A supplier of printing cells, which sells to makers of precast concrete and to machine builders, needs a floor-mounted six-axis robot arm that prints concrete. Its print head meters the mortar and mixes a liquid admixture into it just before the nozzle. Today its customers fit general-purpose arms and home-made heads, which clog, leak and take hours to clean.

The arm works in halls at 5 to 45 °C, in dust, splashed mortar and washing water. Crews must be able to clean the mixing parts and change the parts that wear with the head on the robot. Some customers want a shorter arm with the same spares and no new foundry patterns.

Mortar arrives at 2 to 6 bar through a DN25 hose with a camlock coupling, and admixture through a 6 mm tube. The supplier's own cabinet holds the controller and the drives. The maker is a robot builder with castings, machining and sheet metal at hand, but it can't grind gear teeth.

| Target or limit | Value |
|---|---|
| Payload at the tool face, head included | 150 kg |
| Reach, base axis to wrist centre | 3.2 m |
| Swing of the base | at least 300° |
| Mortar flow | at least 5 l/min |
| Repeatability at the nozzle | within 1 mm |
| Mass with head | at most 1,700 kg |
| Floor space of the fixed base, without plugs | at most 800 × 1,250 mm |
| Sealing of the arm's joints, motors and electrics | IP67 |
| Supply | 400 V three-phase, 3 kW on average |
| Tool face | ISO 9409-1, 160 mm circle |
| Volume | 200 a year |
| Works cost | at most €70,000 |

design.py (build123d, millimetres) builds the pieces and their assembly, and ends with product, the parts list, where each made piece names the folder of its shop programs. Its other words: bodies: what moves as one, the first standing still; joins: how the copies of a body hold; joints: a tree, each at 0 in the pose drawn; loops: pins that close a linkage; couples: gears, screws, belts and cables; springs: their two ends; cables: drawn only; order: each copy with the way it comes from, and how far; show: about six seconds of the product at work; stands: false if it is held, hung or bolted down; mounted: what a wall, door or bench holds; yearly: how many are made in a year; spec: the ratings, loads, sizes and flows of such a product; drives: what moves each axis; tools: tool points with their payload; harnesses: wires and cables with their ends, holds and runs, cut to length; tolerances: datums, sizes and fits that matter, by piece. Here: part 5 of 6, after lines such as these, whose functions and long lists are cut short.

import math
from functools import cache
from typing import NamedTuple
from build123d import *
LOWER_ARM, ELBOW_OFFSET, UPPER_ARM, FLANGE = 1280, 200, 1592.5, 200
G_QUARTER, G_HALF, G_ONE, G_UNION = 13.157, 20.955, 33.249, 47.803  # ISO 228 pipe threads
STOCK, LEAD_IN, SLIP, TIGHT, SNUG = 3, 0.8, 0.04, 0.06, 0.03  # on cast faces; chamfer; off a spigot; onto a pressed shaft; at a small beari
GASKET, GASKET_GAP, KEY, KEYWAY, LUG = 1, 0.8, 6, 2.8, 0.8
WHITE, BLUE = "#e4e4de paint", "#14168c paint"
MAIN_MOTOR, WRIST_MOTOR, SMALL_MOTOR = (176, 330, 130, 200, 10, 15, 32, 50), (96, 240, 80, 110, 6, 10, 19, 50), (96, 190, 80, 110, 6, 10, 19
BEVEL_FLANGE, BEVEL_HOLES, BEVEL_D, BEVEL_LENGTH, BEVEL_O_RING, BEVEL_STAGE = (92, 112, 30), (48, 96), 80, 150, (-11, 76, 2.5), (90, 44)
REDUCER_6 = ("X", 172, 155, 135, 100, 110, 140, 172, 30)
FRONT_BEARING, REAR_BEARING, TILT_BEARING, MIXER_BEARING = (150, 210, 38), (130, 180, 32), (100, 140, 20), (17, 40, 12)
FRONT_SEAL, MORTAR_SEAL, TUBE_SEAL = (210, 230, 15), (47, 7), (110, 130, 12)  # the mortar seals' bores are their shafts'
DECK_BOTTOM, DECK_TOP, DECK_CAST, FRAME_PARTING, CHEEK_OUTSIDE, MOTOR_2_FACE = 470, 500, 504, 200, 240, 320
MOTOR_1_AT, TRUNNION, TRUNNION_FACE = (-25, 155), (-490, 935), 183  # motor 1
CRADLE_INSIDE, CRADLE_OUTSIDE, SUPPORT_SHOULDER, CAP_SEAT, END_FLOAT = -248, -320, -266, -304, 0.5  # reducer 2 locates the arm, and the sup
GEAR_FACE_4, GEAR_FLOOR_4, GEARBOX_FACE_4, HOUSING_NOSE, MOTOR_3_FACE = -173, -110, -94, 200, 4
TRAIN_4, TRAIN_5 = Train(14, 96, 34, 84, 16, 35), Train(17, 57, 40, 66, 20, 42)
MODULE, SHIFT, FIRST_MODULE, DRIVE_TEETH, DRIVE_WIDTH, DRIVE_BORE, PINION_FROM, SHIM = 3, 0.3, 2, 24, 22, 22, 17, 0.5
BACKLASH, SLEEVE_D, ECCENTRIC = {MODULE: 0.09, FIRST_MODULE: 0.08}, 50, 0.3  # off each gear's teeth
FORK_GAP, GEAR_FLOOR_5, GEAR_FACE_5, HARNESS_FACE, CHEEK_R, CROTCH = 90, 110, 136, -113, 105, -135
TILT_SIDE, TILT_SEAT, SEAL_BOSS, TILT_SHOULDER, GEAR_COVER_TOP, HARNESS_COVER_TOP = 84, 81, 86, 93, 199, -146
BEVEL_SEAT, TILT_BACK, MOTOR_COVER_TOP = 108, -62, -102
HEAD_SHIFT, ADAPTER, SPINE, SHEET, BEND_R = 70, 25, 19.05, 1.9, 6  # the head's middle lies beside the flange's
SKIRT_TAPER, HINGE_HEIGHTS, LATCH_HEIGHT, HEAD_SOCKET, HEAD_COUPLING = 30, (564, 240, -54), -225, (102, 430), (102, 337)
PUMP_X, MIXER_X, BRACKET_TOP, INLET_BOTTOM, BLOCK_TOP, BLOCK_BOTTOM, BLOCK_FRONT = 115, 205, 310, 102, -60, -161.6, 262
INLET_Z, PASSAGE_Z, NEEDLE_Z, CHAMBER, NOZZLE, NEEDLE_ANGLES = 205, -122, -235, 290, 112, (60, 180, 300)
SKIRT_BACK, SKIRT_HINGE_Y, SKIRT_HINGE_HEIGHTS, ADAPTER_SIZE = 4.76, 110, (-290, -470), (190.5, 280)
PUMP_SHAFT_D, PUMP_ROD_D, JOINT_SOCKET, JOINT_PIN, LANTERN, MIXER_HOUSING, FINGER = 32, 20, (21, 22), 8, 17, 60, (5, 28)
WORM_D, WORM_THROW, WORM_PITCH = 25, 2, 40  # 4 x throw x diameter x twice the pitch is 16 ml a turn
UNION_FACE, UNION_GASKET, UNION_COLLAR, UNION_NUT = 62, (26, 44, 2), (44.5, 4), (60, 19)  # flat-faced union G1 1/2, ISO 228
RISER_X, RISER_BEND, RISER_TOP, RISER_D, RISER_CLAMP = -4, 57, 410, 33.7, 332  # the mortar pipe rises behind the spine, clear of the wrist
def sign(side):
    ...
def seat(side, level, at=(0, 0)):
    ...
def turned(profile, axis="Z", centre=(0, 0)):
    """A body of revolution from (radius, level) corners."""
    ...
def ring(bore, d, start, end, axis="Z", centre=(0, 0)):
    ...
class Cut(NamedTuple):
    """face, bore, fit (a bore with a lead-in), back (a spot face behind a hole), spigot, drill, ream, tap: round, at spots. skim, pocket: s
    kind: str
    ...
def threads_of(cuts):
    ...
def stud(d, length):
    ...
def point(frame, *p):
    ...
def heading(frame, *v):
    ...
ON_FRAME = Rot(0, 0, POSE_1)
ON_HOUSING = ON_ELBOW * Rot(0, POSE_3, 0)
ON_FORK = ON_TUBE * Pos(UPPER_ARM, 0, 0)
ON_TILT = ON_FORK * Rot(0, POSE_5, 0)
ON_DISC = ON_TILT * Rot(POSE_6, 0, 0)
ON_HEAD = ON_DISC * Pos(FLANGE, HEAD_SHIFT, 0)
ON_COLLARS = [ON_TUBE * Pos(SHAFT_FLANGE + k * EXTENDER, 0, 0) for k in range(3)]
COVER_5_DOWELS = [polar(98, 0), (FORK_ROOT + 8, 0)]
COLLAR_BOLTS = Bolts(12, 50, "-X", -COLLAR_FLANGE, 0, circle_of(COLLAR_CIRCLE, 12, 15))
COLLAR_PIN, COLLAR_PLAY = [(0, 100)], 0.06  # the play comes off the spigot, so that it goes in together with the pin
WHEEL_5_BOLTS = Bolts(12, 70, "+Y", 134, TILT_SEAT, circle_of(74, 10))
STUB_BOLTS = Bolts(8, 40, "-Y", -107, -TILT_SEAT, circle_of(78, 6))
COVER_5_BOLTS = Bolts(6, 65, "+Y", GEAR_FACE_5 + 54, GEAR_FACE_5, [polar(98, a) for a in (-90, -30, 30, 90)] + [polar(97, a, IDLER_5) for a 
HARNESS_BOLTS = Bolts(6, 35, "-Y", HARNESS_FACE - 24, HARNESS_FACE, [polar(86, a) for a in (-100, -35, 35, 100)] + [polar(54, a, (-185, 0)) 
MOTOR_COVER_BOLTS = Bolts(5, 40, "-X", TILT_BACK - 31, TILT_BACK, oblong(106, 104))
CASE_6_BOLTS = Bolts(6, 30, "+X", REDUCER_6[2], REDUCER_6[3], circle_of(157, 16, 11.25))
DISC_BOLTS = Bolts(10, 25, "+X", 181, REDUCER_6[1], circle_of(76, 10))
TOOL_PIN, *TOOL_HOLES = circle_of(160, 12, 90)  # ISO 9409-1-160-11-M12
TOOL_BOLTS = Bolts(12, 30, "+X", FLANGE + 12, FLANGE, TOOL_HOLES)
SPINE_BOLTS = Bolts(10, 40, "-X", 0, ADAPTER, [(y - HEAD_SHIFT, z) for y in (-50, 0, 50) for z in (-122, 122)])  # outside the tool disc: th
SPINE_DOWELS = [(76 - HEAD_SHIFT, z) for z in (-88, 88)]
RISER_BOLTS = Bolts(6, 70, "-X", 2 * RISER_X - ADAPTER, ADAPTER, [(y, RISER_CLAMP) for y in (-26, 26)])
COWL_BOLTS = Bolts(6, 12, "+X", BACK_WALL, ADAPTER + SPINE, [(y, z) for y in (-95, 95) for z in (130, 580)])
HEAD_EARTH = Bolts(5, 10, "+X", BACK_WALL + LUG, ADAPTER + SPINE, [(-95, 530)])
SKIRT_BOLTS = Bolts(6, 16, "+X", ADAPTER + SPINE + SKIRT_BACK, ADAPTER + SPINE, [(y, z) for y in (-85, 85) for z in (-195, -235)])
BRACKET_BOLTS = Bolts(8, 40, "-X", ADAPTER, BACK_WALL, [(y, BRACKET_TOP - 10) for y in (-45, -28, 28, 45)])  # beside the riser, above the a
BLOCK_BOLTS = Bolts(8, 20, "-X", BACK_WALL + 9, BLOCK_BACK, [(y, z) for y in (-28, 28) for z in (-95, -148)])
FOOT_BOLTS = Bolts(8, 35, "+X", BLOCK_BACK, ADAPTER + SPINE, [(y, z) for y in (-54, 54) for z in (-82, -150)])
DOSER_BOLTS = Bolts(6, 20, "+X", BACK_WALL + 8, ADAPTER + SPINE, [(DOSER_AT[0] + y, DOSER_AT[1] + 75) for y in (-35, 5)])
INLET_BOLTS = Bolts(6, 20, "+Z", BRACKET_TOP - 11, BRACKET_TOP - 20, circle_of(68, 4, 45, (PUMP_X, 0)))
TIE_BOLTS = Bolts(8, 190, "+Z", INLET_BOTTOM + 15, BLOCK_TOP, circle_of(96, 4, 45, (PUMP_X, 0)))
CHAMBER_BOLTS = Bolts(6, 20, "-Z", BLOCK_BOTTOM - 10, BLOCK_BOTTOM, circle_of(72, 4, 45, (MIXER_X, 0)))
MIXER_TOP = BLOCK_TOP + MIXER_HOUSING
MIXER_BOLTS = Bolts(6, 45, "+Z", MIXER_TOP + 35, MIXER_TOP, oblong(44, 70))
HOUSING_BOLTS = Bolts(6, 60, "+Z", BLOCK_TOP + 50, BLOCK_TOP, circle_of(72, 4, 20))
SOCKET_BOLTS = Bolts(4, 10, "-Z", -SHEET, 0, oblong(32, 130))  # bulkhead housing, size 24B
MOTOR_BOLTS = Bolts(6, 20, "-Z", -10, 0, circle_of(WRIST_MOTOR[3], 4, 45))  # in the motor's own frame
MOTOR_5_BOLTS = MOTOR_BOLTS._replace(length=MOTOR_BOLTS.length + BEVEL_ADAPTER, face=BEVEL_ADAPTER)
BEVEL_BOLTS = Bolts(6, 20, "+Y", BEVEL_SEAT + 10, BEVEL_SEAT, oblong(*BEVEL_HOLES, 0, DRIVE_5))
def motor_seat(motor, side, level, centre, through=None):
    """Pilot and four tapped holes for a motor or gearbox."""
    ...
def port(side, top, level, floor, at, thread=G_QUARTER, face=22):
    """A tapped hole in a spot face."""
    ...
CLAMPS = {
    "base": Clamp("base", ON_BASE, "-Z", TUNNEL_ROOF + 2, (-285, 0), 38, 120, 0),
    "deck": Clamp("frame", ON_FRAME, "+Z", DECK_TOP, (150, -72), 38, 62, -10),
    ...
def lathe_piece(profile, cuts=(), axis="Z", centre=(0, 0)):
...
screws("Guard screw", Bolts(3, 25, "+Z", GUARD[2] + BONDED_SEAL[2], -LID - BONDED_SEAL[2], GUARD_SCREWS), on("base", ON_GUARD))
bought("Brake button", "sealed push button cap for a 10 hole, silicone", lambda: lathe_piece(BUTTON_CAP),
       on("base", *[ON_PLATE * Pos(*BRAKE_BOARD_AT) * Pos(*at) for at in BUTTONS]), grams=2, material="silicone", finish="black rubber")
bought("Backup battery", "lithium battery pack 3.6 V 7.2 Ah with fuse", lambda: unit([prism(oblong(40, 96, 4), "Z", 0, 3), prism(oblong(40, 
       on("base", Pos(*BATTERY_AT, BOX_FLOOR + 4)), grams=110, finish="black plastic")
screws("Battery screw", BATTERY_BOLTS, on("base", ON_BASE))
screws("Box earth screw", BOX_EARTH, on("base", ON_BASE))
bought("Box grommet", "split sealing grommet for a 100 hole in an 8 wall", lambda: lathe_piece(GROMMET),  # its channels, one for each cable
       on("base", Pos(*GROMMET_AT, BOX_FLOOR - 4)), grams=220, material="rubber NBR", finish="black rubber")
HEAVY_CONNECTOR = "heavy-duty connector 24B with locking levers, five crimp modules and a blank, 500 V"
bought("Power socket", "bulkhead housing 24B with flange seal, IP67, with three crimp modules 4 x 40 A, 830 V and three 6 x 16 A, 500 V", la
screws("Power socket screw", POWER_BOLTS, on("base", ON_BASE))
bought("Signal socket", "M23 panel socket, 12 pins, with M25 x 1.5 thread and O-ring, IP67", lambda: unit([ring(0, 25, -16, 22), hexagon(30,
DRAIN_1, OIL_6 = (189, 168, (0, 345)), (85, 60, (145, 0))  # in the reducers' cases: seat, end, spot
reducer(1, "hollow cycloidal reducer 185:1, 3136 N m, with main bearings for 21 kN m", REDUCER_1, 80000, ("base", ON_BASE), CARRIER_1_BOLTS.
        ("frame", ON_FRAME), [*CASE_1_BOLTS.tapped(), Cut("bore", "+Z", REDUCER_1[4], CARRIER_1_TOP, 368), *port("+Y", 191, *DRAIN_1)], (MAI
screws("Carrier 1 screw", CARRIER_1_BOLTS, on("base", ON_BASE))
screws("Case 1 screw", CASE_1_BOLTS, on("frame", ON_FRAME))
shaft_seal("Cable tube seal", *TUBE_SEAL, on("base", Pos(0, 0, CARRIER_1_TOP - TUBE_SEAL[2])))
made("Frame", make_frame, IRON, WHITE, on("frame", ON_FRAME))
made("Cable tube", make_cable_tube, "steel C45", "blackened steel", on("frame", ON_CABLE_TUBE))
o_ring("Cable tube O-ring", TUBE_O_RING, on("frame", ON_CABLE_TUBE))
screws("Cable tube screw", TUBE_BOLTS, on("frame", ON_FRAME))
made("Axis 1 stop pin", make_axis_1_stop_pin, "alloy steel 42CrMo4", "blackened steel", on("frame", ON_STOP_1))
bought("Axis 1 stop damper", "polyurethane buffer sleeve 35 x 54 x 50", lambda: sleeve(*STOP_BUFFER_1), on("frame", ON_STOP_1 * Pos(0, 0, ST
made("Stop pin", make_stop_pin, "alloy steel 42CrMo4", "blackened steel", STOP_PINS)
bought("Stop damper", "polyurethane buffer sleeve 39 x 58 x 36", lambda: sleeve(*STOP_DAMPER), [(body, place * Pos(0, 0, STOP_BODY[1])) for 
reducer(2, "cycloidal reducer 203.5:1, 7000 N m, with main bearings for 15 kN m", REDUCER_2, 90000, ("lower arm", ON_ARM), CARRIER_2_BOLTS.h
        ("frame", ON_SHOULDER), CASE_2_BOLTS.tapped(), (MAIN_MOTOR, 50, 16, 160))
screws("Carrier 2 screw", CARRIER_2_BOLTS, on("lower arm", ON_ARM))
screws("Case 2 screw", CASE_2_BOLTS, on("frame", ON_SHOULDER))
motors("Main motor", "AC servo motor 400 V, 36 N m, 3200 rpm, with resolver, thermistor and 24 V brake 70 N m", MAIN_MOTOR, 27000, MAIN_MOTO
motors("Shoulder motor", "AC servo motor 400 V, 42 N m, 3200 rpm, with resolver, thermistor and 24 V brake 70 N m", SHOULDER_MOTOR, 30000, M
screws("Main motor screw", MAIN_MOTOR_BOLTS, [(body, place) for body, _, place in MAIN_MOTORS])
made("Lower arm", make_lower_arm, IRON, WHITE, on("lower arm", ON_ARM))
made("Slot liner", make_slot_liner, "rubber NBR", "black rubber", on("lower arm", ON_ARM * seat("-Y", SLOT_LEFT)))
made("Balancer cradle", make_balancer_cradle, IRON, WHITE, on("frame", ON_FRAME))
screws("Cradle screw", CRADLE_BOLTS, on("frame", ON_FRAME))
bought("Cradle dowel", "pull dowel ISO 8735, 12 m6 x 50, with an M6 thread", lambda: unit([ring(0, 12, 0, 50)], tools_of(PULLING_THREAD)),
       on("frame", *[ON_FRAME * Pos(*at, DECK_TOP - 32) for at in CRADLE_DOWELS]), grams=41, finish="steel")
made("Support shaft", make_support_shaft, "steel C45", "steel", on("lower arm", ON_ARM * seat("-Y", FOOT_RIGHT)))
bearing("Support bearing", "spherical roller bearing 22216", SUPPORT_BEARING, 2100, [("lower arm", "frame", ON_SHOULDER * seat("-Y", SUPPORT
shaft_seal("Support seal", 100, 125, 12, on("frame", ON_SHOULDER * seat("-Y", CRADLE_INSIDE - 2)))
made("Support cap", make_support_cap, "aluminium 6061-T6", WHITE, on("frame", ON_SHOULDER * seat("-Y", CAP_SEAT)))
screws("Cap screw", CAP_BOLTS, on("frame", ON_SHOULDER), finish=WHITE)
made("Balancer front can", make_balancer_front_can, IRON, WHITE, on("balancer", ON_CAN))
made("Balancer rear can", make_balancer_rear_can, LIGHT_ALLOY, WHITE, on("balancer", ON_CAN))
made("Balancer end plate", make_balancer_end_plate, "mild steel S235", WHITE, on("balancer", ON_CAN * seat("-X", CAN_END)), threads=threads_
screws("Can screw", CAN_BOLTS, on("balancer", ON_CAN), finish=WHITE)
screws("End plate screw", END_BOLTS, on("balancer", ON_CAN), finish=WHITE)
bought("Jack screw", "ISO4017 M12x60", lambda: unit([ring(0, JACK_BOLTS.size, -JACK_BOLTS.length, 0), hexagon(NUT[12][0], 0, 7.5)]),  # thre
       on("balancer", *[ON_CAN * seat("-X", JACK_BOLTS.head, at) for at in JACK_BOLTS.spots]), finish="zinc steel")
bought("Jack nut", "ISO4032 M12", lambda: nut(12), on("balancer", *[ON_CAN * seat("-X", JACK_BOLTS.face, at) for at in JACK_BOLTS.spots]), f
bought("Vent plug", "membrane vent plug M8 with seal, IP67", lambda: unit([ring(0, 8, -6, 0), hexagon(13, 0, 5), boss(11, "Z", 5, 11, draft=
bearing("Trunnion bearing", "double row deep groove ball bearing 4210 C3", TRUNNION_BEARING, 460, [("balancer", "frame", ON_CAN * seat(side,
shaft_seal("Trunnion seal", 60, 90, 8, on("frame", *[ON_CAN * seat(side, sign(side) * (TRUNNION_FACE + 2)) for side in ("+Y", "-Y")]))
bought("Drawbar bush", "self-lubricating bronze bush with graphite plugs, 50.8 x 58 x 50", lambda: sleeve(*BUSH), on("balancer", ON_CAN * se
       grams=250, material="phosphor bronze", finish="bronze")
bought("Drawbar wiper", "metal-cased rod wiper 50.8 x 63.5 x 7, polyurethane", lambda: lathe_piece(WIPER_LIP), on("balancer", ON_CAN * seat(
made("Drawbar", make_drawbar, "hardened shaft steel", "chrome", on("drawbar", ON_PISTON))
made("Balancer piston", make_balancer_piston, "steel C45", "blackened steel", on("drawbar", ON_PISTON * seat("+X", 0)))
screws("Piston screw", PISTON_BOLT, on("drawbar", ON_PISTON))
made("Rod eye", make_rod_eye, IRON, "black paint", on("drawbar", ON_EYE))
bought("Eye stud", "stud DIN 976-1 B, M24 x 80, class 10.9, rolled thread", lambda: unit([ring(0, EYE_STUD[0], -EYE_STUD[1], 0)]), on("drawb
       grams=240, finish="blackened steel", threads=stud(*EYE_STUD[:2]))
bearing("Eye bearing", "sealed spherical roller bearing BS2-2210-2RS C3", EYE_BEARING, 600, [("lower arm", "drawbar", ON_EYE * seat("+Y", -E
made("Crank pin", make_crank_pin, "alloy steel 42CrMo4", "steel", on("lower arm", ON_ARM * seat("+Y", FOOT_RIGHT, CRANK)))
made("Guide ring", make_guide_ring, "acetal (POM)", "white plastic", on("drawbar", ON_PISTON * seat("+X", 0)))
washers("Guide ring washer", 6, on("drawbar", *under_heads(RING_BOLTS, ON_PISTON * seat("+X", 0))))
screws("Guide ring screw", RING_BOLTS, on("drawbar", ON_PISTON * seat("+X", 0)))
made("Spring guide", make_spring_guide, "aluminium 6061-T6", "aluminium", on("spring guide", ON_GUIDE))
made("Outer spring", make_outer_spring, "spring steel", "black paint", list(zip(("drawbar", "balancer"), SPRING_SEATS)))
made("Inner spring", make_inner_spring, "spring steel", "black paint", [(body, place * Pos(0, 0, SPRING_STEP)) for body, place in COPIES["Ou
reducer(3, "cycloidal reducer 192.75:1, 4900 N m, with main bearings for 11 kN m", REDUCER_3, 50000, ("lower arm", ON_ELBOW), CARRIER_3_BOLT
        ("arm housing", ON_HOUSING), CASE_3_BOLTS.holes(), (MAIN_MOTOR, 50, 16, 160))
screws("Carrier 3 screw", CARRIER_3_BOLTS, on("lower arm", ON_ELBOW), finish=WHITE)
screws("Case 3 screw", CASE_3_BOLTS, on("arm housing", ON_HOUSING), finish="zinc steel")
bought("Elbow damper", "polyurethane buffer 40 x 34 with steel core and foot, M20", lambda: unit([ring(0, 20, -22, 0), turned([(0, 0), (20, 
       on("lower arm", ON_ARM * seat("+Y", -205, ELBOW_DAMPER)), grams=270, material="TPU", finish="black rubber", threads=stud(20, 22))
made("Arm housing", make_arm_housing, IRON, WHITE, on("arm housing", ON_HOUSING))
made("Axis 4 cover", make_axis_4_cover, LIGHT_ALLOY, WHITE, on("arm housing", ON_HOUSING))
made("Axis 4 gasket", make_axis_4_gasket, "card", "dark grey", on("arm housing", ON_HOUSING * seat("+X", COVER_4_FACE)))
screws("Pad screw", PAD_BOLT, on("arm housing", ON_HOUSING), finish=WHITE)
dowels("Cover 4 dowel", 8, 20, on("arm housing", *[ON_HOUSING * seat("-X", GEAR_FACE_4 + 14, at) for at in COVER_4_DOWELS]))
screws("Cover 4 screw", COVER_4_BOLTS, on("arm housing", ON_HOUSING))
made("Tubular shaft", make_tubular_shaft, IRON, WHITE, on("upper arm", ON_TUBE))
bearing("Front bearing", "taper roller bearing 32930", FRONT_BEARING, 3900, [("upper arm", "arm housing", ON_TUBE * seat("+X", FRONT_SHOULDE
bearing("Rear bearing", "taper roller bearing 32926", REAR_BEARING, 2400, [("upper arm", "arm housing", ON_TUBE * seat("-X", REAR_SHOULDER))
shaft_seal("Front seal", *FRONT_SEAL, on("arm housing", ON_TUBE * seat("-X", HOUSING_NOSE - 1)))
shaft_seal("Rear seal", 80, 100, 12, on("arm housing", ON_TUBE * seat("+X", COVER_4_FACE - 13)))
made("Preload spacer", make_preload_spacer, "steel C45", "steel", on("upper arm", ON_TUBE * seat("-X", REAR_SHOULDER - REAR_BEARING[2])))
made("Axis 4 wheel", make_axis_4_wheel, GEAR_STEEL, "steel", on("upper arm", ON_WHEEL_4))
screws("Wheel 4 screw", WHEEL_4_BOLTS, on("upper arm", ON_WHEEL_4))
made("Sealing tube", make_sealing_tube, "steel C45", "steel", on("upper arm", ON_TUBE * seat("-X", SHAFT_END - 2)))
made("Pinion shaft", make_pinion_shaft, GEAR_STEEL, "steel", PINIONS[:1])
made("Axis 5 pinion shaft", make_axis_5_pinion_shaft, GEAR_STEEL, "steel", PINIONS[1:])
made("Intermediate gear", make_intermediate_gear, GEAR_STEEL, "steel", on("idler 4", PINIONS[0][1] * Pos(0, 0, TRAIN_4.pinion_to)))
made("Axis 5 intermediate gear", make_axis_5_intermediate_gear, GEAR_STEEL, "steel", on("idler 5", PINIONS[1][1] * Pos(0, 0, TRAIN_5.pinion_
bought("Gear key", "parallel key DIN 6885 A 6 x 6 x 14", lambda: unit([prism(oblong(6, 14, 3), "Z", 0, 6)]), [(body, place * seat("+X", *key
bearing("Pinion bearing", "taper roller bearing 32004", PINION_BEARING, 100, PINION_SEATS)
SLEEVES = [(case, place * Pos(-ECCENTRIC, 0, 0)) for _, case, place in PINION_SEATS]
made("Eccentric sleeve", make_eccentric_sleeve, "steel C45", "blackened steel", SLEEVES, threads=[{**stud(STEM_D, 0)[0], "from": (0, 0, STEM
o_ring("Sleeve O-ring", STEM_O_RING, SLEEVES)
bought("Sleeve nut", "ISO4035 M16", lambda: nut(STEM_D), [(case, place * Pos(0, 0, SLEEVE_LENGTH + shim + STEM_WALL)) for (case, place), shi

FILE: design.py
bought("Pinion shim", "shim ring DIN 988 40 x 50 x 0.5", lambda: sleeve(40, SLEEVE_D - 0.1, SHIM),  # chosen from 0.1 to 1 thick, to set the bearings' play
       [(case, place * Pos(0, 0, SLEEVE_LENGTH)) for case, place in SLEEVES[::3]], grams=3, finish="steel")
BEVEL_SHOULDER = GEAR_FLOOR_5 - 16 + TRAIN_5.pinion_to - BEVEL_SEAT
made("Drive pinion", make_drive_pinion, GEAR_STEEL, "steel", on("pinion 4", ON_OUTPUT_4 * Pos(0, 0, 17)))
made("Axis 5 drive pinion", make_axis_5_drive_pinion, GEAR_STEEL, "steel", on("pinion 5", ON_OUTPUT_5 * Pos(0, 0, BEVEL_SHOULDER)))
PLANETARY, BEVEL = "planetary gearbox 7:1, 110 N m", "right-angle planetary gearbox, size 90, 20:1, 150 N m, 270 N m peak"
bought("Planetary gearbox case", PLANETARY, planetary_case, on("arm housing", ON_GEARBOX_4) + on("head", ON_PUMP_GEARBOX), grams=2600, finish="aluminium", threads=threads_of(PLANETARY_CUTS))
bought("Planetary gearbox output", PLANETARY, lambda: output_shaft(-35.7, 17), on("pinion 4", ON_OUTPUT_4) + on("pump rotor", ON_PUMP_GEARBOX), grams=350, finish="steel")
bought("Planetary gearbox input", PLANETARY, lambda: input_gear(WRIST_MOTOR, 28, 5, 54), on("rotor 4", ON_MOTOR[4]) + on("rotor pump", ON_MOTOR["pump"]), grams=150, finish="steel")
WRIST_MOTORS = [("arm housing", "rotor 4", ON_MOTOR[4]), ("upper arm", "rotor 5", ON_MOTOR[5])]
SMALL_MOTORS = [("tilt housing", "rotor 6", ON_MOTOR[6]), ("head", "rotor pump", ON_MOTOR["pump"])]
motors("Wrist motor", "AC servo motor 400 V, 8 N m, 5000 rpm, with resolver, thermistor and 24 V brake 12 N m", WRIST_MOTOR, 9000, WRIST_MOTORS)
SMALL_SERVO = "AC servo motor 400 V, 4.5 N m, 5500 rpm, with resolver, thermistor and 24 V brake 6 N m"
motors("Small motor", f"{SMALL_SERVO}, flying leads", SMALL_MOTOR, 6500, SMALL_MOTORS[:1])
motors("Pump motor", f"{SMALL_SERVO}, M12 sockets", SMALL_MOTOR, 6500, SMALL_MOTORS[1:])
screws("Motor screw", MOTOR_BOLTS, [(body, place) for body, _, place in WRIST_MOTORS[:1] + SMALL_MOTORS])
screws("Motor 5 screw", MOTOR_5_BOLTS, on("upper arm", ON_MOTOR[5]))
screws("Gearbox screw", MOTOR_BOLTS, on("arm housing", ON_GEARBOX_4) + on("head", ON_PUMP_GEARBOX))
made("Arm extender", make_arm_extender, LIGHT_ALLOY, WHITE, on("upper arm", *ON_COLLARS[:2]))
screws("Collar screw", COLLAR_BOLTS, on("upper arm", *ON_COLLARS), finish=WHITE)
diamond_pins("Collar pin", 10, 20, on("upper arm", *[place * seat("+X", -10, COLLAR_PIN[0]) for place in ON_COLLARS]))

# wrist
made("Wrist fork", make_wrist_fork, IRON, WHITE, on("upper arm", ON_FORK))
bought("Bevel gearbox case", BEVEL, bevel_case, on("upper arm", ON_GEARBOX_5), grams=5200, finish="blackened steel")
bought("Bevel gearbox output", BEVEL, lambda: output_shaft(-140, BEVEL_SHOULDER), on("pinion 5", ON_OUTPUT_5), grams=900, finish="steel")
bought("Bevel gearbox adapter", BEVEL, bevel_adapter, on("upper arm", ON_MOTOR[5]), grams=600, finish="aluminium")
bought("Bevel gearbox input", BEVEL, lambda: input_gear(WRIST_MOTOR, 28, 5, TO_BEVEL - 11.5), on("rotor 5", ON_MOTOR[5]), grams=250, finish="steel")
screws("Bevel gearbox screw", BEVEL_BOLTS, on("upper arm", ON_FORK))
o_ring("Bevel gearbox O-ring", BEVEL_O_RING, on("upper arm", ON_GEARBOX_5))
made("Axis 5 wheel", make_axis_5_wheel, GEAR_STEEL, "steel", on("tilt housing", ON_TILT * seat("+Y", TILT_SEAT)))
screws("Wheel 5 screw", WHEEL_5_BOLTS, on("tilt housing", ON_TILT))
bearing("Tilt bearing", "angular contact ball bearing 71920, sealed", TILT_BEARING, 800, [("tilt housing", "upper arm", ON_FORK * seat(side, sign(side) * TILT_SHOULDER)) for side in ("+Y", "-Y")])
shaft_seal("Tilt seal", 100, 120, 8, on("upper arm", *[ON_FORK * seat(side, sign(side) * (TILT_SHOULDER - 8.2)) for side in ("+Y", "-Y")]))
made("Hollow stub", make_hollow_stub, "steel C45", "steel", on("tilt housing", ON_TILT * seat("-Y", -TILT_SEAT)))
screws("Stub screw", STUB_BOLTS, on("tilt housing", ON_TILT))
made("Wrist gear cover", make_wrist_gear_cover, LIGHT_ALLOY, WHITE, on("upper arm", ON_FORK))
made("Wrist gear gasket", make_wrist_gear_gasket, "card", "dark grey", on("upper arm", ON_FORK * seat("+Y", GEAR_FACE_5)))
dowels("Gear cover dowel", 6, 16, on("upper arm", *[ON_FORK * seat("+Y", GEAR_FACE_5 - 10, at) for at in COVER_5_DOWELS]))
screws("Gear cover screw", COVER_5_BOLTS, on("upper arm", ON_FORK))
made("Wrist harness cover", make_wrist_harness_cover, LIGHT_ALLOY, WHITE, on("upper arm", ON_FORK))
made("Wrist harness gasket", make_wrist_harness_gasket, "rubber NBR", "black rubber", on("upper arm", ON_FORK * seat("-Y", HARNESS_FACE)))
screws("Harness cover screw", HARNESS_BOLTS, on("upper arm", ON_FORK))
made("Tilt housing", make_tilt_housing, IRON, WHITE, on("tilt housing", ON_TILT))
made("Motor 6 cover", make_motor_6_cover, LIGHT_ALLOY, WHITE, on("tilt housing", ON_TILT))
made("Motor 6 gasket", make_motor_6_gasket, "rubber NBR", "black rubber", on("tilt housing", ON_TILT * seat("-X", TILT_BACK)))
screws("Motor cover screw", MOTOR_COVER_BOLTS, on("tilt housing", ON_TILT))
ON_WRIST_SEAL, WRIST_CABLES = ON_FORK * seat("+X", MOTOR_5_FACE, WIRE_HOLE), {"power": (5.5, (0, 5)), "resolver": (5.1, (0, -5))}  # diameter, spot
bought("Wrist cable seal", "slit sealing insert for two cables in a 26 hole, IP67", lambda: unit([ring(0, WIRE_HOLE_D, 0, 16)], [ring(0, d, 0, 16, "Z", at) for d, at in WRIST_CABLES.values()]),
       on("upper arm", ON_WRIST_SEAL), grams=10, material="rubber NBR", finish="black rubber")
OIL_6_PORTS = [cut for side in ("+Z", "-Z") for cut in port(side, sign(side) * 87, sign(side) * OIL_6[0], sign(side) * OIL_6[1], OIL_6[2], face=19)]
reducer(6, "cycloidal reducer 161:1, 600 N m, with main bearings for 2 kN m", REDUCER_6, 8900, ("head", ON_DISC), DISC_BOLTS.tapped(),
        ("tilt housing", ON_TILT), CASE_6_BOLTS.holes() + OIL_6_PORTS + motor_seat(SMALL_MOTOR, "-X", REDUCER_6[4], (0, 0)), (SMALL_MOTOR, 28, 5, 50), 117, ring(32, 130, REDUCER_6[4], 116, "X"))
screws("Case 6 screw", CASE_6_BOLTS, on("tilt housing", ON_TILT))
made("Tool disc", make_tool_disc, "steel C45", "nickel", on("head", ON_DISC))
screws("Tool disc screw", DISC_BOLTS, on("head", ON_DISC))

OIL_PLUGS = (on("frame", ON_FRAME * seat("+Z", DECK_TOP, OIL_1), ON_FRAME * seat("+Y", MOTOR_2_FACE, OIL_2), ON_FRAME * seat("-Y", CRADLE_OUTSIDE + 2, TRUNNION))
             + on("arm housing", ON_HOUSING * seat("+Y", MOTOR_3_FACE, OIL_3), ON_HOUSING * seat("-X", -187, OIL_4)) + on("upper arm", ON_FORK * seat("+Y", GEAR_COVER_TOP - 4, OIL_5[0]))
             + on("frame", ON_FRAME * seat("+Y", MOTOR_2_FACE, DRAIN_2), ON_FRAME * seat("+Y", *DRAIN_1[::2]))
             + on("arm housing", ON_HOUSING * seat("+Y", MOTOR_3_FACE, DRAIN_3), ON_HOUSING * seat("+Z", FILLER_PAD, FILLER_4)) + on("upper arm", ON_FORK * seat("+Y", GEAR_COVER_TOP - 4, OIL_5[1]))
             + on("tilt housing", *[ON_TILT * seat(side, sign(side) * OIL_6[0], OIL_6[2]) for side in ("+Z", "-Z")]))  # two for each axis, to fill and to drain
bought("Oil plug", "magnetic screw plug G1/4 with O-ring", lambda: screw_plug(G_QUARTER, 12, 18), OIL_PLUGS, grams=16, finish="zinc steel", threads=stud(G_QUARTER, 12))
for where, clamp in CLAMPS.items():
    bought(f"Cable clamp, {where}", f"rubber-lined cable clamp {clamp.bore} on a post {clamp.height} high, M8", lambda c=clamp: cable_clamp(c.bore, c.height, c.width), on(clamp.body, clamp.place()),
           grams=2 * clamp.width + clamp.height, finish=clamp.finish, threads=stud(8, 11))

# head
made("Head adapter", make_head_adapter, "aluminium 6061-T6", "aluminium", on("head", ON_DISC * Pos(FLANGE, 0, 0)))
screws("Adapter screw", TOOL_BOLTS, on("head", ON_DISC))
diamond_pins("Adapter dowel", 12, 36, on("head", ON_DISC * seat("+X", FLANGE - 12, TOOL_PIN)))  # the spine shuts it in
made("Head spine", make_head_spine, "aluminium 6061-T6", "aluminium", on("head", ON_HEAD))
screws("Spine screw", SPINE_BOLTS, on("head", ON_HEAD))
dowels("Spine dowel", 10, 24, on("head", *[ON_HEAD * seat("+X", ADAPTER - 14, at) for at in SPINE_DOWELS]))
made("Pump bracket", make_pump_bracket, "aluminium 6061-T6", "aluminium", on("head", ON_HEAD))
screws("Bracket screw", BRACKET_BOLTS, on("head", ON_HEAD))
made("Inlet housing", make_inlet_housing, STAINLESS, "stainless steel", on("head", ON_PUMP))
screws("Inlet screw", INLET_BOLTS, on("head", ON_HEAD))
PUMP_SEAL_TOPS, MIXER_SEAL_TOPS = [[start + MORTAR_SEAL[1] + k * SEAL_STAGE for k in range(2)] for start in (PUMP_SEALS, MIXER_SEALS)]
shaft_seal("Pump seal", PUMP_SHAFT_D, *MORTAR_SEAL, on("head", *[ON_PUMP * seat("-Z", z) for z in PUMP_SEAL_TOPS]), "for 10 bar")
made("Seal retainer", make_seal_retainer, "acetal (POM)", "white plastic", on("head", *[ON_PUMP * Pos(0, 0, z) for z in PUMP_SEAL_TOPS], ON_MIXER * Pos(0, 0, MIXER_SEAL_TOPS[0])))
bought("Grease nipple", "stainless grease nipple DIN 71412 A, M6", lambda: unit([ring(0, 6, -5.5, 0), hexagon(7, 0, 3), turned([(0, 3), (2.4, 3), (2.4, 6), (3.25, 7), (2.2, 10), (0, 10)])]),
       on("head", ON_PUMP * seat("+X", 39, (0, PUMP_SEALS + GREASE_Z)), ON_HEAD * seat("+X", BLOCK_FRONT, (0, MIXER_SEALS + GREASE_Z))), grams=3, finish="stainless steel", threads=stud(6, 5.5))
made("Pump shaft", make_pump_shaft, HARD_STAINLESS, "stainless steel", on("pump rotor", ON_PUMP))
bought("Pump set screw", "ISO4026 M5x5", lambda: unit([ring(0, 5, -5, 0)], [hexagon(2.5, -2, 0)]), on("pump rotor", ON_PUMP * seat("-X", SET_SCREW.top, *SET_SCREW.spots)))
made("Coupling rod", make_coupling_rod, HARD_STAINLESS, "stainless steel", on("pump rotor", ON_PUMP))
bought("Joint pin", "hardened dowel pin ISO 8734, 8 m6 x 30", lambda: sleeve(0, JOINT_PIN, 30), on("pump rotor", *[ON_PUMP * seat(side, -15, (0, z)) for side, z in ROD_PINS]), grams=12, finish="steel")
bought("Joint sleeve", "NBR joint sleeve 32 x 102 with two stainless bands", joint_sleeve, on("pump rotor", ON_PUMP), grams=35, material="rubber NBR", finish="black rubber")
SCREW_PUMP = "eccentric screw pump element, 16 ml a turn, 12 bar"  # the stator's thread is drawn as a plain bore
bought("Pump stator", SCREW_PUMP, lambda: unit([ring(WORM_D + 2 * WORM_THROW + 0.1, 70 - SLIP, BLOCK_TOP - 4, INLET_BOTTOM + 4)]), on("head", ON_PUMP), grams=1600, finish="black paint")
bought("Pump screw rotor", SCREW_PUMP, pump_rotor, on("pump rotor", ON_PUMP), grams=850, finish="chrome")
bought("Tie rod", "ROD M8x200", lambda: unit([ring(0, 8, -200, 0)]), on("head", *[ON_HEAD * Pos(*at, TIE_BOLTS.head + 10) for at in TIE_BOLTS.spots]))
bought("Tie nut", "ISO4032 M8", lambda: nut(8), on("head", *[ON_HEAD * Pos(*at, TIE_BOLTS.head) for at in TIE_BOLTS.spots]))
made("Mixer block", make_mixer_block, STAINLESS, "stainless steel", on("head", ON_HEAD), threads=threads_of(TIE_BOLTS.tapped()))
made("Block foot", make_block_foot, "aluminium 6061-T6", "aluminium", on("head", ON_HEAD))
screws("Block screw", BLOCK_BOLTS, on("head", ON_HEAD))
screws("Foot screw", FOOT_BOLTS, on("head", ON_HEAD))
bought("Cleaning plug", "stainless screw plug G1 with O-ring", lambda: screw_plug(G_ONE, 16, 39), on("head", ON_HEAD * seat("+X", BLOCK_FRONT, (0, PASSAGE_Z))), grams=120, finish="stainless steel", threads=stud(G_ONE, 16))
bought("Union nipple", "stainless flat-faced union nipple, G1 with O-ring to G1 1/2", union_nipple, on("head", ON_PUMP * seat("-X", -INLET_FACE, INLET_HOLE)), grams=180, finish="stainless steel",
       threads=stud(G_ONE, 10) + [{**stud(G_UNION, 0)[0], "from": (0, 0, PUMP_X - INLET_FACE - UNION_FACE), "to": (0, 0, 7)}])
bought("Union gasket", "flat sealing washer 26 x 44 x 2, NBR", lambda: sleeve(*UNION_GASKET), on("head", ON_HEAD * seat("-X", UNION_FACE, INLET_HOLE)), grams=2, material="rubber NBR", finish="black rubber")
ELBOW = "stainless long-radius elbow DN25, from a flat-faced collar with captive G1 1/2 union nut to a camlock plug"
bought("Mortar inlet", ELBOW, mortar_inlet, on("head", ON_HEAD), grams=850, finish="stainless steel")
bought("Union nut", ELBOW, union_nut, on("head", ON_HEAD * seat("+X", ELBOW_MOUTH - UNION_COLLAR[1] - UNION_LIP, INLET_HOLE)), grams=160, finish="stainless steel",
       threads=threads_of([Cut("tap", "+Z", UNION_NUT[1], 2 * UNION_LIP, G_UNION)]))
bought("Pipe clamp half", "pipe clamp DIN 3015-1, group 5, 33.7, aluminium", clamp_half, on("head", *[ON_HEAD * seat(side, RISER_X, (0, RISER_CLAMP)) for side in ("+X", "-X")]), grams=120, finish="aluminium")
screws("Pipe clamp screw", RISER_BOLTS, on("head", ON_HEAD))
bought("Pressure sensor", "stainless pressure sensor 0-16 bar, flush G1/2, 4-20 mA, M12 socket", lambda: unit([ring(0, G_HALF, -12, 0), ring(0, 27, 0, 4), hexagon(24, 4, 14), ring(0, 22, 14, 34), ring(0, 12, 34, 40)]),
       on("head", *ON_SENSORS), grams=150, finish="stainless steel", threads=stud(G_HALF, 12))
made("Mixing chamber", make_mixing_chamber, STAINLESS, "stainless steel", on("head", ON_CHAMBER), threads=threads_of([NOZZLE_THREAD]))
bought("Chamber gasket", "flat sealing washer 34 x 47 x 1, NBR", lambda: sleeve(34, 47, GASKET), on("head", ON_CHAMBER * Pos(0, 0, 4 - GASKET)), grams=1, material="rubber NBR", finish="black rubber")
screws("Chamber screw", CHAMBER_BOLTS, on("head", ON_HEAD))
made("Nozzle", make_nozzle, STAINLESS, "stainless steel", on("head", ON_CHAMBER * Pos(0, 0, -CHAMBER)), threads=[{**stud(36, 0)[0], "from": (0, 0, 3), "to": (0, 0, 17)}])
bought("Nozzle gasket", "flat sealing washer 28 x 33.8 x 2, NBR", lambda: sleeve(*NOZZLE_GASKET), on("head", ON_CHAMBER * seat("-Z", THROAT[0])), grams=1, material="rubber NBR", finish="black rubber")
made("Mixer shaft", make_mixer_shaft, HARD_STAINLESS, "stainless steel", on("mixer", ON_MIXER))
# The ridges that hold a finger in the shaft are drawn as a plain band
bought("Mixer finger", "hardened stainless centre-grooved pin ISO 8742, 5 x 28", lambda: unit([ring(0, FINGER[0], 0, FINGER[1]), ring(0, FINGER[0] + 0.1, FINGER[1] / 3, 2 * FINGER[1] / 3)]),
       on("mixer", *[ON_MIXER * seat(side, -FINGER[1] / 2, (0, z)) for side, z in MIXER_PINS[1:]]), grams=4, finish="stainless steel")
spring_pins("Drive pin", on("mixer", ON_MIXER * seat("+X", -14, (0, MIXER_PINS[0][1]))))
made("Mixer bearing housing", make_mixer_bearing_housing, "aluminium 6061-T6", "aluminium", on("head", ON_MIXER))
screws("Bearing housing screw", HOUSING_BOLTS, on("head", ON_MIXER))
bearing("Mixer bearing", "stainless ball bearing 6203-2RS C3", MIXER_BEARING, 65, [("mixer", "head", ON_MIXER * Pos(0, 0, z)) for z in MIXER_BEARINGS])
shaft_seal("Mixer seal", MIXER_BEARING[0], *MORTAR_SEAL, on("head", *[ON_MIXER * seat("-Z", z) for z in MIXER_SEAL_TOPS]), "for 10 bar")
MIXER_DRIVE = "DC gear motor 24 V 100 W, 600 rpm, 1.5 N m, with offset hollow shaft and encoder"
bought("Mixer motor", MIXER_DRIVE, mixer_drive, on("head", ON_MIXER * Pos(0, 0, MIXER_TOP)), grams=2400, finish="black paint")
bought("Mixer motor output", MIXER_DRIVE, lambda: unit([ring(MIXER_SHAFT_D + SLIP, 26, 1, 52), ring(20, 34, 12, 22)], [ring(0, 4, -15, 15, "X", (0, MIXER_PINS[0][1] - MIXER_TOP))]),
       on("mixer", ON_MIXER * Pos(0, 0, MIXER_TOP)), grams=170, finish="steel")
screws("Mixer motor screw", MIXER_BOLTS, on("head", ON_MIXER))
ON_NEEDLES = [ON_CHAMBER * place * Pos(0, 0, NEEDLE_SEAT) for place in NEEDLE_PORTS]
bought("Needle", "stainless dosing needle on a Luer-lock fitting, M6", lambda: lathe_piece([(0.5, -14), (0.9, -14), (1.2, -7), (3, -7), (3, 0), (5, 0), (5, 22), (3.5, 24), (3.5, 32), (0.5, 32)]),
       on("head", *ON_NEEDLES), grams=14, finish="stainless steel", threads=stud(6, 7))
bought("Doser bank", "three volumetric dosers on a manifold, 24 V 20 W", doser, on("head", ON_DOSER), grams=1300, finish="aluminium")
screws("Doser screw", DOSER_BOLTS, on("head", ON_HEAD))
made("Cowl case", make_cowl_case, SHEET_ALLOY, BLUE, on("head", ON_HEAD))
made("Cowl front", make_cowl_front, SHEET_ALLOY, BLUE, on("door", ON_HEAD))
made("Cowl skirt left", make_cowl_skirt_left, SHEET_ALLOY, BLUE, on(SKIRTS[-1], ON_HEAD))
made("Cowl skirt right", make_cowl_skirt_right, SHEET_ALLOY, BLUE, on(SKIRTS[1], ON_HEAD))
made("Cowl skirt back", make_cowl_skirt_back, SHEET_ALLOY, BLUE, on("head", ON_HEAD * seat("+X", SPINE_FRONT)))
screws("Cowl screw", COWL_BOLTS, on("head", ON_HEAD))
screws("Head earth screw", HEAD_EARTH, on("head", ON_HEAD))
screws("Skirt screw", SKIRT_BOLTS, on("head", ON_HEAD))
HINGE, LATCH = "stainless butt hinge 45 x 40", "stainless toggle latch 88 x 30 with keeper"
bought("Hinge fixed leaf", HINGE, lambda: hinge_leaf(-1), on("head", *[ON_HEAD * place for place in ALL_HINGES]), grams=28, finish="stainless steel")
bought("Hinge door leaf", HINGE, lambda: hinge_leaf(1), [(panel_at(place * Pos(10, 0, 0)), ON_HEAD * place) for place in ALL_HINGES], grams=20, finish="stainless steel")
ON_LATCHES = [ON_HEAD * place for place in LATCHES]
bought("Latch base", LATCH, latch_base, list(zip((SKIRTS[-1], "head"), ON_LATCHES)), grams=25, finish="stainless steel")
bought("Latch lever", LATCH, latch_lever, list(zip(("skirt latch", "door latch"), ON_LATCHES)), grams=30, finish="stainless steel")
bought("Latch keeper", LATCH, latch_keeper, list(zip((SKIRTS[1], "door"), ON_LATCHES)), grams=15, finish="stainless steel")
bought("Cowl rivet", "RIVET 4x4", lambda: rivet(4), [(panel_at(place), ON_HEAD * place * Pos(0, 0, LEAF)) for place in RIVETS])
bought("Skirt rivet", "RIVET 4x7", lambda: rivet(LEAF + SKIRT_BACK), on("head", *[ON_HEAD * place * Pos(0, 0, LEAF) for place in BACK_RIVETS]))
ON_HOOD = ON_HEAD * ON_HEAD_SOCKET * Pos(0, 0, 28)
bought("Bulkhead socket", HEAVY_CONNECTOR, lambda: bulkhead_socket(SOCKET_THREADS), on("head", ON_HEAD * ON_HEAD_SOCKET), grams=380, finish="#55565a paint", threads=threads_of(SOCKET_THREADS))
screws("Socket screw", SOCKET_BOLTS, on("head", ON_HEAD * ON_HEAD_SOCKET))
bought("Head plug", HEAVY_CONNECTOR, hood, on("head", ON_HOOD), grams=380, finish="#55565a paint", threads=threads_of(GLAND_THREAD))
bought("Head gland", "nickel-plated brass cable gland M40 x 1.5 for 19 to 28", gland, on("head", ON_HOOD * Pos(0, 0, HOOD_HEIGHT)), grams=140, finish="nickel", threads=stud(40, 8))
ON_COUPLING = ON_HEAD * seat("-Y", -COWL_HALF, HEAD_COUPLING)
bought("Admixture coupling", "push-in bulkhead coupling from 6 to 4 tube, on a stainless stem, M8", lambda: lathe_piece([(2, -14), (4, -14), (4, 0), (12, 0), (12, 3), (4.5, 3), (4.5, 32), (8, 32), (9, 60), (8, 88), (2, 88)]),
       on("head", ON_COUPLING), grams=40, finish="#1d3f8f plastic", threads=stud(8, 14))
bought("Hose peg", "ISO4017 M8x80", lambda: unit([ring(0, 8, -80, 0), hexagon(13, 0, 5.3)]), on("head", ON_HEAD * seat("+Y", COWL_HALF + 68, HOSE_PEG)), finish="blackened steel")
PEG_SEATS = [seat("+Y", COWL_HALF, HOSE_PEG), seat("-Y", COWL_HALF - SHEET, HOSE_PEG)]
washers("Peg washer", 8, on("head", *[ON_HEAD * place for place in PEG_SEATS]))
NUT_SEATS = [*[place * Pos(0, 0, 2) for place in PEG_SEATS], seat("+Y", SHEET - COWL_HALF, HEAD_COUPLING)]
bought("Cowl nut", "ISO4032 M8", lambda: nut(8), on("head", *[ON_HEAD * place for place in NUT_SEATS]))

def placed(name):
    shape = SHAPES[name]()
    return [place * shape for _, place in COPIES[name]]


if __name__ == "__main__":
    assembly = Compound(children=[
        *placed("Base"),  # Base
        *placed("Bottom plate"),  # Bottom plate
        *placed("Bottom plate screw"),  # Bottom plate screw
        *placed("Connection box"),  # Connection box
        *placed("Connector plate"),  # Connector plate
        *placed("Plate gasket"),  # Plate gasket
        *placed("Measurement board"),  # Measurement board
        *placed("Brake release board"),  # Brake release board
        *placed("Box screw"),  # Box screw
        *placed("Plate screw"),  # Plate screw
        *placed("Board post"),  # Board post
        *placed("Board spacer"),  # Board spacer
        *placed("Measurement board screw"),  # Measurement board screw
        *placed("Brake board screw"),  # Brake board screw
        *placed("Screw seal"),  # Screw seal
        *placed("Spacer screw"),  # Spacer screw
        *placed("Button guard"),  # Button guard
        *placed("Guard screw"),  # Guard screw
        *placed("Brake button"),  # Brake button
        *placed("Backup battery"),  # Backup battery
        *placed("Battery screw"),  # Battery screw
        *placed("Box earth screw"),  # Box earth screw
        *placed("Box grommet"),  # Box grommet
        *placed("Power socket"),  # Power socket
        *placed("Power socket screw"),  # Power socket screw
        *placed("Signal socket"),  # Signal socket
        *placed("Reducer 1 carrier"),  # Reducer 1 carrier
        *placed("Reducer 1 case"),  # Reducer 1 case
        *placed("Reducer 1 input gear"),  # Reducer 1 input gear
        *placed("Reducer 1 O-ring"),  # Reducer 1 O-ring
        *placed("Carrier 1 screw"),  # Carrier 1 screw
        *placed("Case 1 screw"),  # Case 1 screw
        *placed("Cable tube seal"),  # Cable tube seal
        *placed("Frame"),  # Frame
        *placed("Cable tube"),  # Cable tube
        *placed("Cable tube O-ring"),  # Cable tube O-ring
        *placed("Cable tube screw"),  # Cable tube screw
        *placed("Axis 1 stop pin"),  # Axis 1 stop pin
        *placed("Axis 1 stop damper"),  # Axis 1 stop damper
        *placed("Stop pin"),  # Stop pin
        *placed("Stop damper"),  # Stop damper
        *placed("Reducer 2 carrier"),  # Reducer 2 carrier
        *placed("Reducer 2 case"),  # Reducer 2 case
        *placed("Reducer 2 input gear"),  # Reducer 2 input gear
        *placed("Reducer 2 O-ring"),  # Reducer 2 O-ring
        *placed("Carrier 2 screw"),  # Carrier 2 screw
        *placed("Case 2 screw"),  # Case 2 screw
        *placed("Main motor stator"),  # Main motor stator
        *placed("Main motor rotor"),  # Main motor rotor
        *placed("Main motor brake"),  # Main motor brake
        *placed("Main motor resolver"),  # Main motor resolver
        *placed("Shoulder motor stator"),  # Shoulder motor stator
        *placed("Shoulder motor rotor"),  # Shoulder motor rotor
        *placed("Shoulder motor brake"),  # Shoulder motor brake
        *placed("Shoulder motor resolver"),  # Shoulder motor resolver
        *placed("Main motor screw"),  # Main motor screw
        *placed("Lower arm"),  # Lower arm
        *placed("Slot liner"),  # Slot liner
        *placed("Balancer cradle"),  # Balancer cradle
        *placed("Cradle screw"),  # Cradle screw
        *placed("Cradle dowel"),  # Cradle dowel
        *placed("Support shaft"),  # Support shaft
        *placed("Support bearing inner ring"),  # Support bearing inner ring
        *placed("Support bearing outer ring"),  # Support bearing outer ring
        *placed("Support seal"),  # Support seal
        *placed("Support cap"),  # Support cap
        *placed("Cap screw"),  # Cap screw
        *placed("Balancer front can"),  # Balancer front can
        *placed("Balancer rear can"),  # Balancer rear can
        *placed("Balancer end plate"),  # Balancer end plate
        *placed("Can screw"),  # Can screw
        *placed("End plate screw"),  # End plate screw
        *placed("Jack screw"),  # Jack screw
        *placed("Jack nut"),  # Jack nut
        *placed("Vent plug"),  # Vent plug
        *placed("Trunnion bearing inner ring"),  # Trunnion bearing inner ring
        *placed("Trunnion bearing outer ring"),  # Trunnion bearing outer ring
        *placed("Trunnion seal"),  # Trunnion seal
        *placed("Drawbar bush"),  # Drawbar bush
        *placed("Drawbar wiper"),  # Drawbar wiper
        *placed("Drawbar"),  # Drawbar
        *placed("Balancer piston"),  # Balancer piston
        *placed("Piston screw"),  # Piston screw
        *placed("Rod eye"),  # Rod eye
        *placed("Eye stud"),  # Eye stud
        *placed("Eye bearing inner ring"),  # Eye bearing inner ring
        *placed("Eye bearing outer ring"),  # Eye bearing outer ring
        *placed("Crank pin"),  # Crank pin
        *placed("Guide ring"),  # Guide ring
        *placed("Guide ring washer"),  # Guide ring washer
        *placed("Guide ring screw"),  # Guide ring screw
        *placed("Spring guide"),  # Spring guide
        *placed("Outer spring"),  # Outer spring
        *placed("Inner spring"),  # Inner spring
        *placed("Reducer 3 carrier"),  # Reducer 3 carrier
        *placed("Reducer 3 case"),  # Reducer 3 case
        *placed("Reducer 3 input gear"),  # Reducer 3 input gear
        *placed("Reducer 3 O-ring"),  # Reducer 3 O-ring
        *placed("Carrier 3 screw"),  # Carrier 3 screw
        *placed("Case 3 screw"),  # Case 3 screw
        *placed("Elbow damper"),  # Elbow damper
        *placed("Arm housing"),  # Arm housing
        *placed("Axis 4 cover"),  # Axis 4 cover
        *placed("Axis 4 gasket"),  # Axis 4 gasket
        *placed("Pad screw"),  # Pad screw
        *placed("Cover 4 dowel"),  # Cover 4 dowel
        *placed("Cover 4 screw"),  # Cover 4 screw
        *placed("Tubular shaft"),  # Tubular shaft
        *placed("Front bearing inner ring"),  # Front bearing inner ring
        *placed("Front bearing outer ring"),  # Front bearing outer ring
        *placed("Rear bearing inner ring"),  # Rear bearing inner ring
        *placed("Rear bearing outer ring"),  # Rear bearing outer ring
        *placed("Front seal"),  # Front seal
        *placed("Rear seal"),  # Rear seal
        *placed("Preload spacer"),  # Preload spacer
        *placed("Axis 4 wheel"),  # Axis 4 wheel
        *placed("Wheel 4 screw"),  # Wheel 4 screw
        *placed("Sealing tube"),  # Sealing tube
        *placed("Pinion shaft"),  # Pinion shaft
        *placed("Axis 5 pinion shaft"),  # Axis 5 pinion shaft
        *placed("Intermediate gear"),  # Intermediate gear
        *placed("Axis 5 intermediate gear"),  # Axis 5 intermediate gear
        *placed("Gear key"),  # Gear key
        *placed("Pinion bearing inner ring"),  # Pinion bearing inner ring
        *placed("Pinion bearing outer ring"),  # Pinion bearing outer ring
        *placed("Eccentric sleeve"),  # Eccentric sleeve
        *placed("Sleeve O-ring"),  # Sleeve O-ring
        *placed("Sleeve nut"),  # Sleeve nut
        *placed("Pinion shim"),  # Pinion shim
        *placed("Drive pinion"),  # Drive pinion
        *placed("Axis 5 drive pinion"),  # Axis 5 drive pinion
        *placed("Planetary gearbox case"),  # Planetary gearbox case
        *placed("Planetary gearbox output"),  # Planetary gearbox output
        *placed("Planetary gearbox input"),  # Planetary gearbox input
        *placed("Wrist motor stator"),  # Wrist motor stator
        *placed("Wrist motor rotor"),  # Wrist motor rotor
        *placed("Wrist motor brake"),  # Wrist motor brake
        *placed("Wrist motor resolver"),  # Wrist motor resolver
        *placed("Small motor stator"),  # Small motor stator
        *placed("Small motor rotor"),  # Small motor rotor
        *placed("Small motor brake"),  # Small motor brake
        *placed("Small motor resolver"),  # Small motor resolver
        *placed("Pump motor stator"),  # Pump motor stator
        *placed("Pump motor rotor"),  # Pump motor rotor
        *placed("Pump motor brake"),  # Pump motor brake
        *placed("Pump motor resolver"),  # Pump motor resolver
        *placed("Motor screw"),  # Motor screw
        *placed("Motor 5 screw"),  # Motor 5 screw
        *placed("Gearbox screw"),  # Gearbox screw
        *placed("Arm extender"),  # Arm extender
        *placed("Collar screw"),  # Collar screw
        *placed("Collar pin"),  # Collar pin
        *placed("Wrist fork"),  # Wrist fork
        *placed("Bevel gearbox case"),  # Bevel gearbox case
        *placed("Bevel gearbox output"),  # Bevel gearbox output
        *placed("Bevel gearbox adapter"),  # Bevel gearbox adapter
        *placed("Bevel gearbox input"),  # Bevel gearbox input
        *placed("Bevel gearbox screw"),  # Bevel gearbox screw
        *placed("Bevel gearbox O-ring"),  # Bevel gearbox O-ring
        *placed("Axis 5 wheel"),  # Axis 5 wheel
        *placed("Wheel 5 screw"),  # Wheel 5 screw
        *placed("Tilt bearing inner ring"),  # Tilt bearing inner ring
        *placed("Tilt bearing outer ring"),  # Tilt bearing outer ring
        *placed("Tilt seal"),  # Tilt seal
        *placed("Hollow stub"),  # Hollow stub
        *placed("Stub screw"),  # Stub screw
        *placed("Wrist gear cover"),  # Wrist gear cover
        *placed("Wrist gear gasket"),  # Wrist gear gasket
        *placed("Gear cover dowel"),  # Gear cover dowel
        *placed("Gear cover screw"),  # Gear cover screw
        *placed("Wrist harness cover"),  # Wrist harness cover
        *placed("Wrist harness gasket"),  # Wrist harness gasket
        *placed("Harness cover screw"),  # Harness cover screw
        *placed("Tilt housing"),  # Tilt housing
        *placed("Motor 6 cover"),  # Motor 6 cover
        *placed("Motor 6 gasket"),  # Motor 6 gasket
        *placed("Motor cover screw"),  # Motor cover screw
        *placed("Wrist cable seal"),  # Wrist cable seal
        *placed("Reducer 6 carrier"),  # Reducer 6 carrier
        *placed("Reducer 6 case"),  # Reducer 6 case
        *placed("Reducer 6 input gear"),  # Reducer 6 input gear
        *placed("Reducer 6 O-ring"),  # Reducer 6 O-ring
        *placed("Case 6 screw"),  # Case 6 screw
        *placed("Tool disc"),  # Tool disc
        *placed("Tool disc screw"),  # Tool disc screw
        *placed("Oil plug"),  # Oil plug
        *placed("Cable clamp, base"),  # Cable clamp, base
        *placed("Cable clamp, deck"),  # Cable clamp, deck
        *placed("Cable clamp, cheek"),  # Cable clamp, cheek
        *placed("Cable clamp, arm foot"),  # Cable clamp, arm foot
        *placed("Cable clamp, scoop"),  # Cable clamp, scoop
        *placed("Cable clamp, elbow"),  # Cable clamp, elbow
        *placed("Cable clamp, tail"),  # Cable clamp, tail
        *placed("Cable clamp, tube"),  # Cable clamp, tube
        *placed("Cable clamp, head"),  # Cable clamp, head
        *placed("Cable clamp, cradle"),  # Cable clamp, cradle
        *placed("Cable clamp, arm side"),  # Cable clamp, arm side
        *placed("Head adapter"),  # Head adapter
        *placed("Adapter screw"),  # Adapter screw
        *placed("Adapter dowel"),  # Adapter dowel
        *placed("Head spine"),  # Head spine
        *placed("Spine screw"),  # Spine screw
        *placed("Spine dowel"),  # Spine dowel
        *placed("Pump bracket"),  # Pump bracket
        *placed("Bracket screw"),  # Bracket screw
        *placed("Inlet housing"),  # Inlet housing
        *placed("Inlet screw"),  # Inlet screw
        *placed("Pump seal"),  # Pump seal
        *placed("Seal retainer"),  # Seal retainer
        *placed("Grease nipple"),  # Grease nipple
        *placed("Pump shaft"),  # Pump shaft
        *placed("Pump set screw"),  # Pump set screw
        *placed("Coupling rod"),  # Coupling rod
        *placed("Joint pin"),  # Joint pin
        *placed("Joint sleeve"),  # Joint sleeve
        *placed("Pump stator"),  # Pump stator
        *placed("Pump screw rotor"),  # Pump screw rotor
        *placed("Tie rod"),  # Tie rod
        *placed("Tie nut"),  # Tie nut
        *placed("Mixer block"),  # Mixer block
        *placed("Block foot"),  # Block foot
        *placed("Block screw"),  # Block screw
        *placed("Foot screw"),  # Foot screw
        *placed("Cleaning plug"),  # Cleaning plug
        *placed("Union nipple"),  # Union nipple
        *placed("Union gasket"),  # Union gasket
        *placed("Mortar inlet"),  # Mortar inlet
        *placed("Union nut"),  # Union nut
        *placed("Pipe clamp half"),  # Pipe clamp half
        *placed("Pipe clamp screw"),  # Pipe clamp screw
        *placed("Pressure sensor"),  # Pressure sensor
        *placed("Mixing chamber"),  # Mixing chamber
        *placed("Chamber gasket"),  # Chamber gasket
        *placed("Chamber screw"),  # Chamber screw
        *placed("Nozzle"),  # Nozzle
        *placed("Nozzle gasket"),  # Nozzle gasket
        *placed("Mixer shaft"),  # Mixer shaft
        *placed("Mixer finger"),  # Mixer finger
        *placed("Drive pin"),  # Drive pin
        *placed("Mixer bearing housing"),  # Mixer bearing housing
        *placed("Bearing housing screw"),  # Bearing housing screw
        *placed("Mixer bearing inner ring"),  # Mixer bearing inner ring
        *placed("Mixer bearing outer ring"),  # Mixer bearing outer ring
        *placed("Mixer seal"),  # Mixer seal
        *placed("Mixer motor"),  # Mixer motor
        *placed("Mixer motor output"),  # Mixer motor output

        *placed("Mixer motor screw"),  # Mixer motor screw
        *placed("Needle"),  # Needle
        *placed("Doser bank"),  # Doser bank
        *placed("Doser screw"),  # Doser screw
        *placed("Cowl case"),  # Cowl case
        *placed("Cowl front"),  # Cowl front
        *placed("Cowl skirt left"),  # Cowl skirt left
        *placed("Cowl skirt right"),  # Cowl skirt right
        *placed("Cowl skirt back"),  # Cowl skirt back
        *placed("Cowl screw"),  # Cowl screw
        *placed("Head earth screw"),  # Head earth screw
        *placed("Skirt screw"),  # Skirt screw
        *placed("Hinge fixed leaf"),  # Hinge fixed leaf
        *placed("Hinge door leaf"),  # Hinge door leaf
        *placed("Latch base"),  # Latch base
        *placed("Latch lever"),  # Latch lever
        *placed("Latch keeper"),  # Latch keeper
        *placed("Cowl rivet"),  # Cowl rivet
        *placed("Skirt rivet"),  # Skirt rivet
        *placed("Bulkhead socket"),  # Bulkhead socket
        *placed("Socket screw"),  # Socket screw
        *placed("Head plug"),  # Head plug
        *placed("Head gland"),  # Head gland
        *placed("Admixture coupling"),  # Admixture coupling
        *placed("Hose peg"),  # Hose peg
        *placed("Peg washer"),  # Peg washer
        *placed("Cowl nut"),  # Cowl nut
    ])


# ---- Wiring. The controller, with its drives and its two-channel stop circuit, stands in a cabinet of its own.
# 400 V, three phases from each drive, up to 22 A to motors 1 to 3 and 6 A to motors 4 to 6: power socket, then one screened hybrid cable to each motor, which also carries the pair of its brake.
# Earth: a core to each motor, and so to the link that carries it; wires of their own to the connection box and to the head's spine and cowl.
# 24 V, 4.5 A for the brakes: RELEASE is their only supply in operation, switched by the cabinet's two contactors in series; fuse and a diode for each on the brake release board, then a pair to each motor.
# A stop, a broken wire or a short to earth leaves them shut. The six buttons have their own feed, SERVICE, which is live only by the cabinet's key switch.
# 24 V, 0.2 A for the measurement board: signal socket; a screened cable goes on to each resolver and thermistor, and on 3.6 V from the battery it pulses the resolvers and counts their turns.
# Power and resolver never share a cable or a plug on a motor. Each round plug takes one jacket, and clamps its screen in the shell; the resolvers' screens end on pins 9 and 18 at the board, and their drain wires are not drawn
# The head has its own cable from the printer's cabinet: 400 V, 3 A for the pump; 24 V, 4.2 A for the mixer; 24 V, 1 A for dosers and sensors.
BRAKE_AMPS, MOTOR_AMPS = (1, 1, 1, 0.5, 0.5, 0.5), (11, 22, 17, 6, 6, 4)  # at each axis's rated torque
MOTOR_CABLES, BRAKE_MM2 = [(4, 13), (6, 15), (4, 13), (0.75, 8.1), (0.75, 8.1), (0.5, 7.2)], 0.5  # mm2, diameter
BRAKE_FEED, SERIAL_LINK = ["SERVICE", "RELEASE", "GND"], ["+24V", "GND", "RS485_A", "RS485_B"]
POWER_CORES, BRAKE_CORES = [("U{}", "black"), ("V{}", "brown"), ("W{}", "grey"), ("PE", "green-yellow")], [("BRAKE{}", "red"), ("GND", "blue")]
RESOLVER_CORES = [("EXC{}", "white"), ("GND", "brown"), ("SIN{}", "green"), ("GND", "yellow"), ("COS{}", "grey"), ("GND", "pink"), ("PTC{}", "blue"), ("GND", "red")]
# The pins in the six places of each 24B frame. The contacts are crimped; 400 V and 24 V never share a module, and the earth wire goes to the frame's own terminal
POWER_MODULES = [range(1, 5), range(5, 9), range(9, 13), range(13, 19), range(19, 25), range(25, 28)]
HEAD_MODULES = [range(1, 5), [], [5, 6, *range(15, 19)], range(19, 24), range(24, 28), range(7, 15)]
MODULE_PITCH, CONTACT_PITCH, CONTACT_ROWS, FRAME_EARTH = 14.7, 7.5, 6.4, (0, 51)


def end(copy, by, frame, at, out, row=None, **more):
    return {"on": copy, "by": by, "at": point(frame, *at), "out": heading(frame, *out), **({"row": heading(frame, *row)} if row else {}), **more}


def crimped(copy, frame, modules):
    """The back of a heavy-duty socket. Up to four contacts stand in one row of their module, more in two."""
    spots = {"PE": FRAME_EARTH}
    for place, pins in enumerate(modules):
        rows = 1 + (len(pins) > 4)
        count = math.ceil(len(pins) / rows)
        for k, pin in enumerate(pins):
            spots[str(pin)] = ((k % count - (count - 1) / 2) * CONTACT_PITCH, (place - 2.5) * MODULE_PITCH + (k // count - (rows - 1) / 2) * CONTACT_ROWS)
    return end(copy, "ferrule", frame, (0, 0, -INSERT_BACK), (0, 0, -1), (0, 1, 0), pins={pin: point(frame, *at, -INSERT_BACK) for pin, at in spots.items()})


def open_end(body, frame, at, out):
    return {"by": "open", "body": body, "at": point(frame, *at), "out": heading(frame, *out).normalized()}


def held(*names):
    return {name: {"by": f"Cable clamp, {name}-1", **breakout(CLAMPS[name].place(), (0, 0, CLAMPS[name].height), (1, 0, 0))} for name in names}


def breakout(frame, at, along):
    return {"at": point(frame, *at), "along": heading(frame, *along).normalized()}


def run(start, length, finish, *legs, **more):
    """Legs: a frame and points in it."""
    return {"via": [start, length, *[point(frame, *p) for frame, *points in legs for p in points], finish], **more}


def cable(kind, d, cores, axis, amps, start, first, finish, last):
    return {"kind": kind, "d": d, "from": start, "to": finish, "cores": [[net.format(axis), f"{first + k}", f"{last + k}", colour, amps * (net != "PE")] for k, (net, colour) in enumerate(cores)]}


def motor_cores(k):
    """Net, where it starts in the box, its number where the jackets end, colour, mm2, amps."""
    power = [(net.format(k), f"power.{4 * k - 3 + n}", colour, MOTOR_CABLES[k - 1][0], MOTOR_AMPS[k - 1] * (net != "PE")) for n, (net, colour) in enumerate(POWER_CORES)]
    brake = [(net.format(k), f"brakes.{k + 6 * n}", colour, BRAKE_MM2, BRAKE_AMPS[k - 1]) for n, (net, colour) in enumerate(BRAKE_CORES)]
    return [(net, start, str(number), *rest) for number, (net, start, *rest) in enumerate(power + brake, 6 * k - 5)]
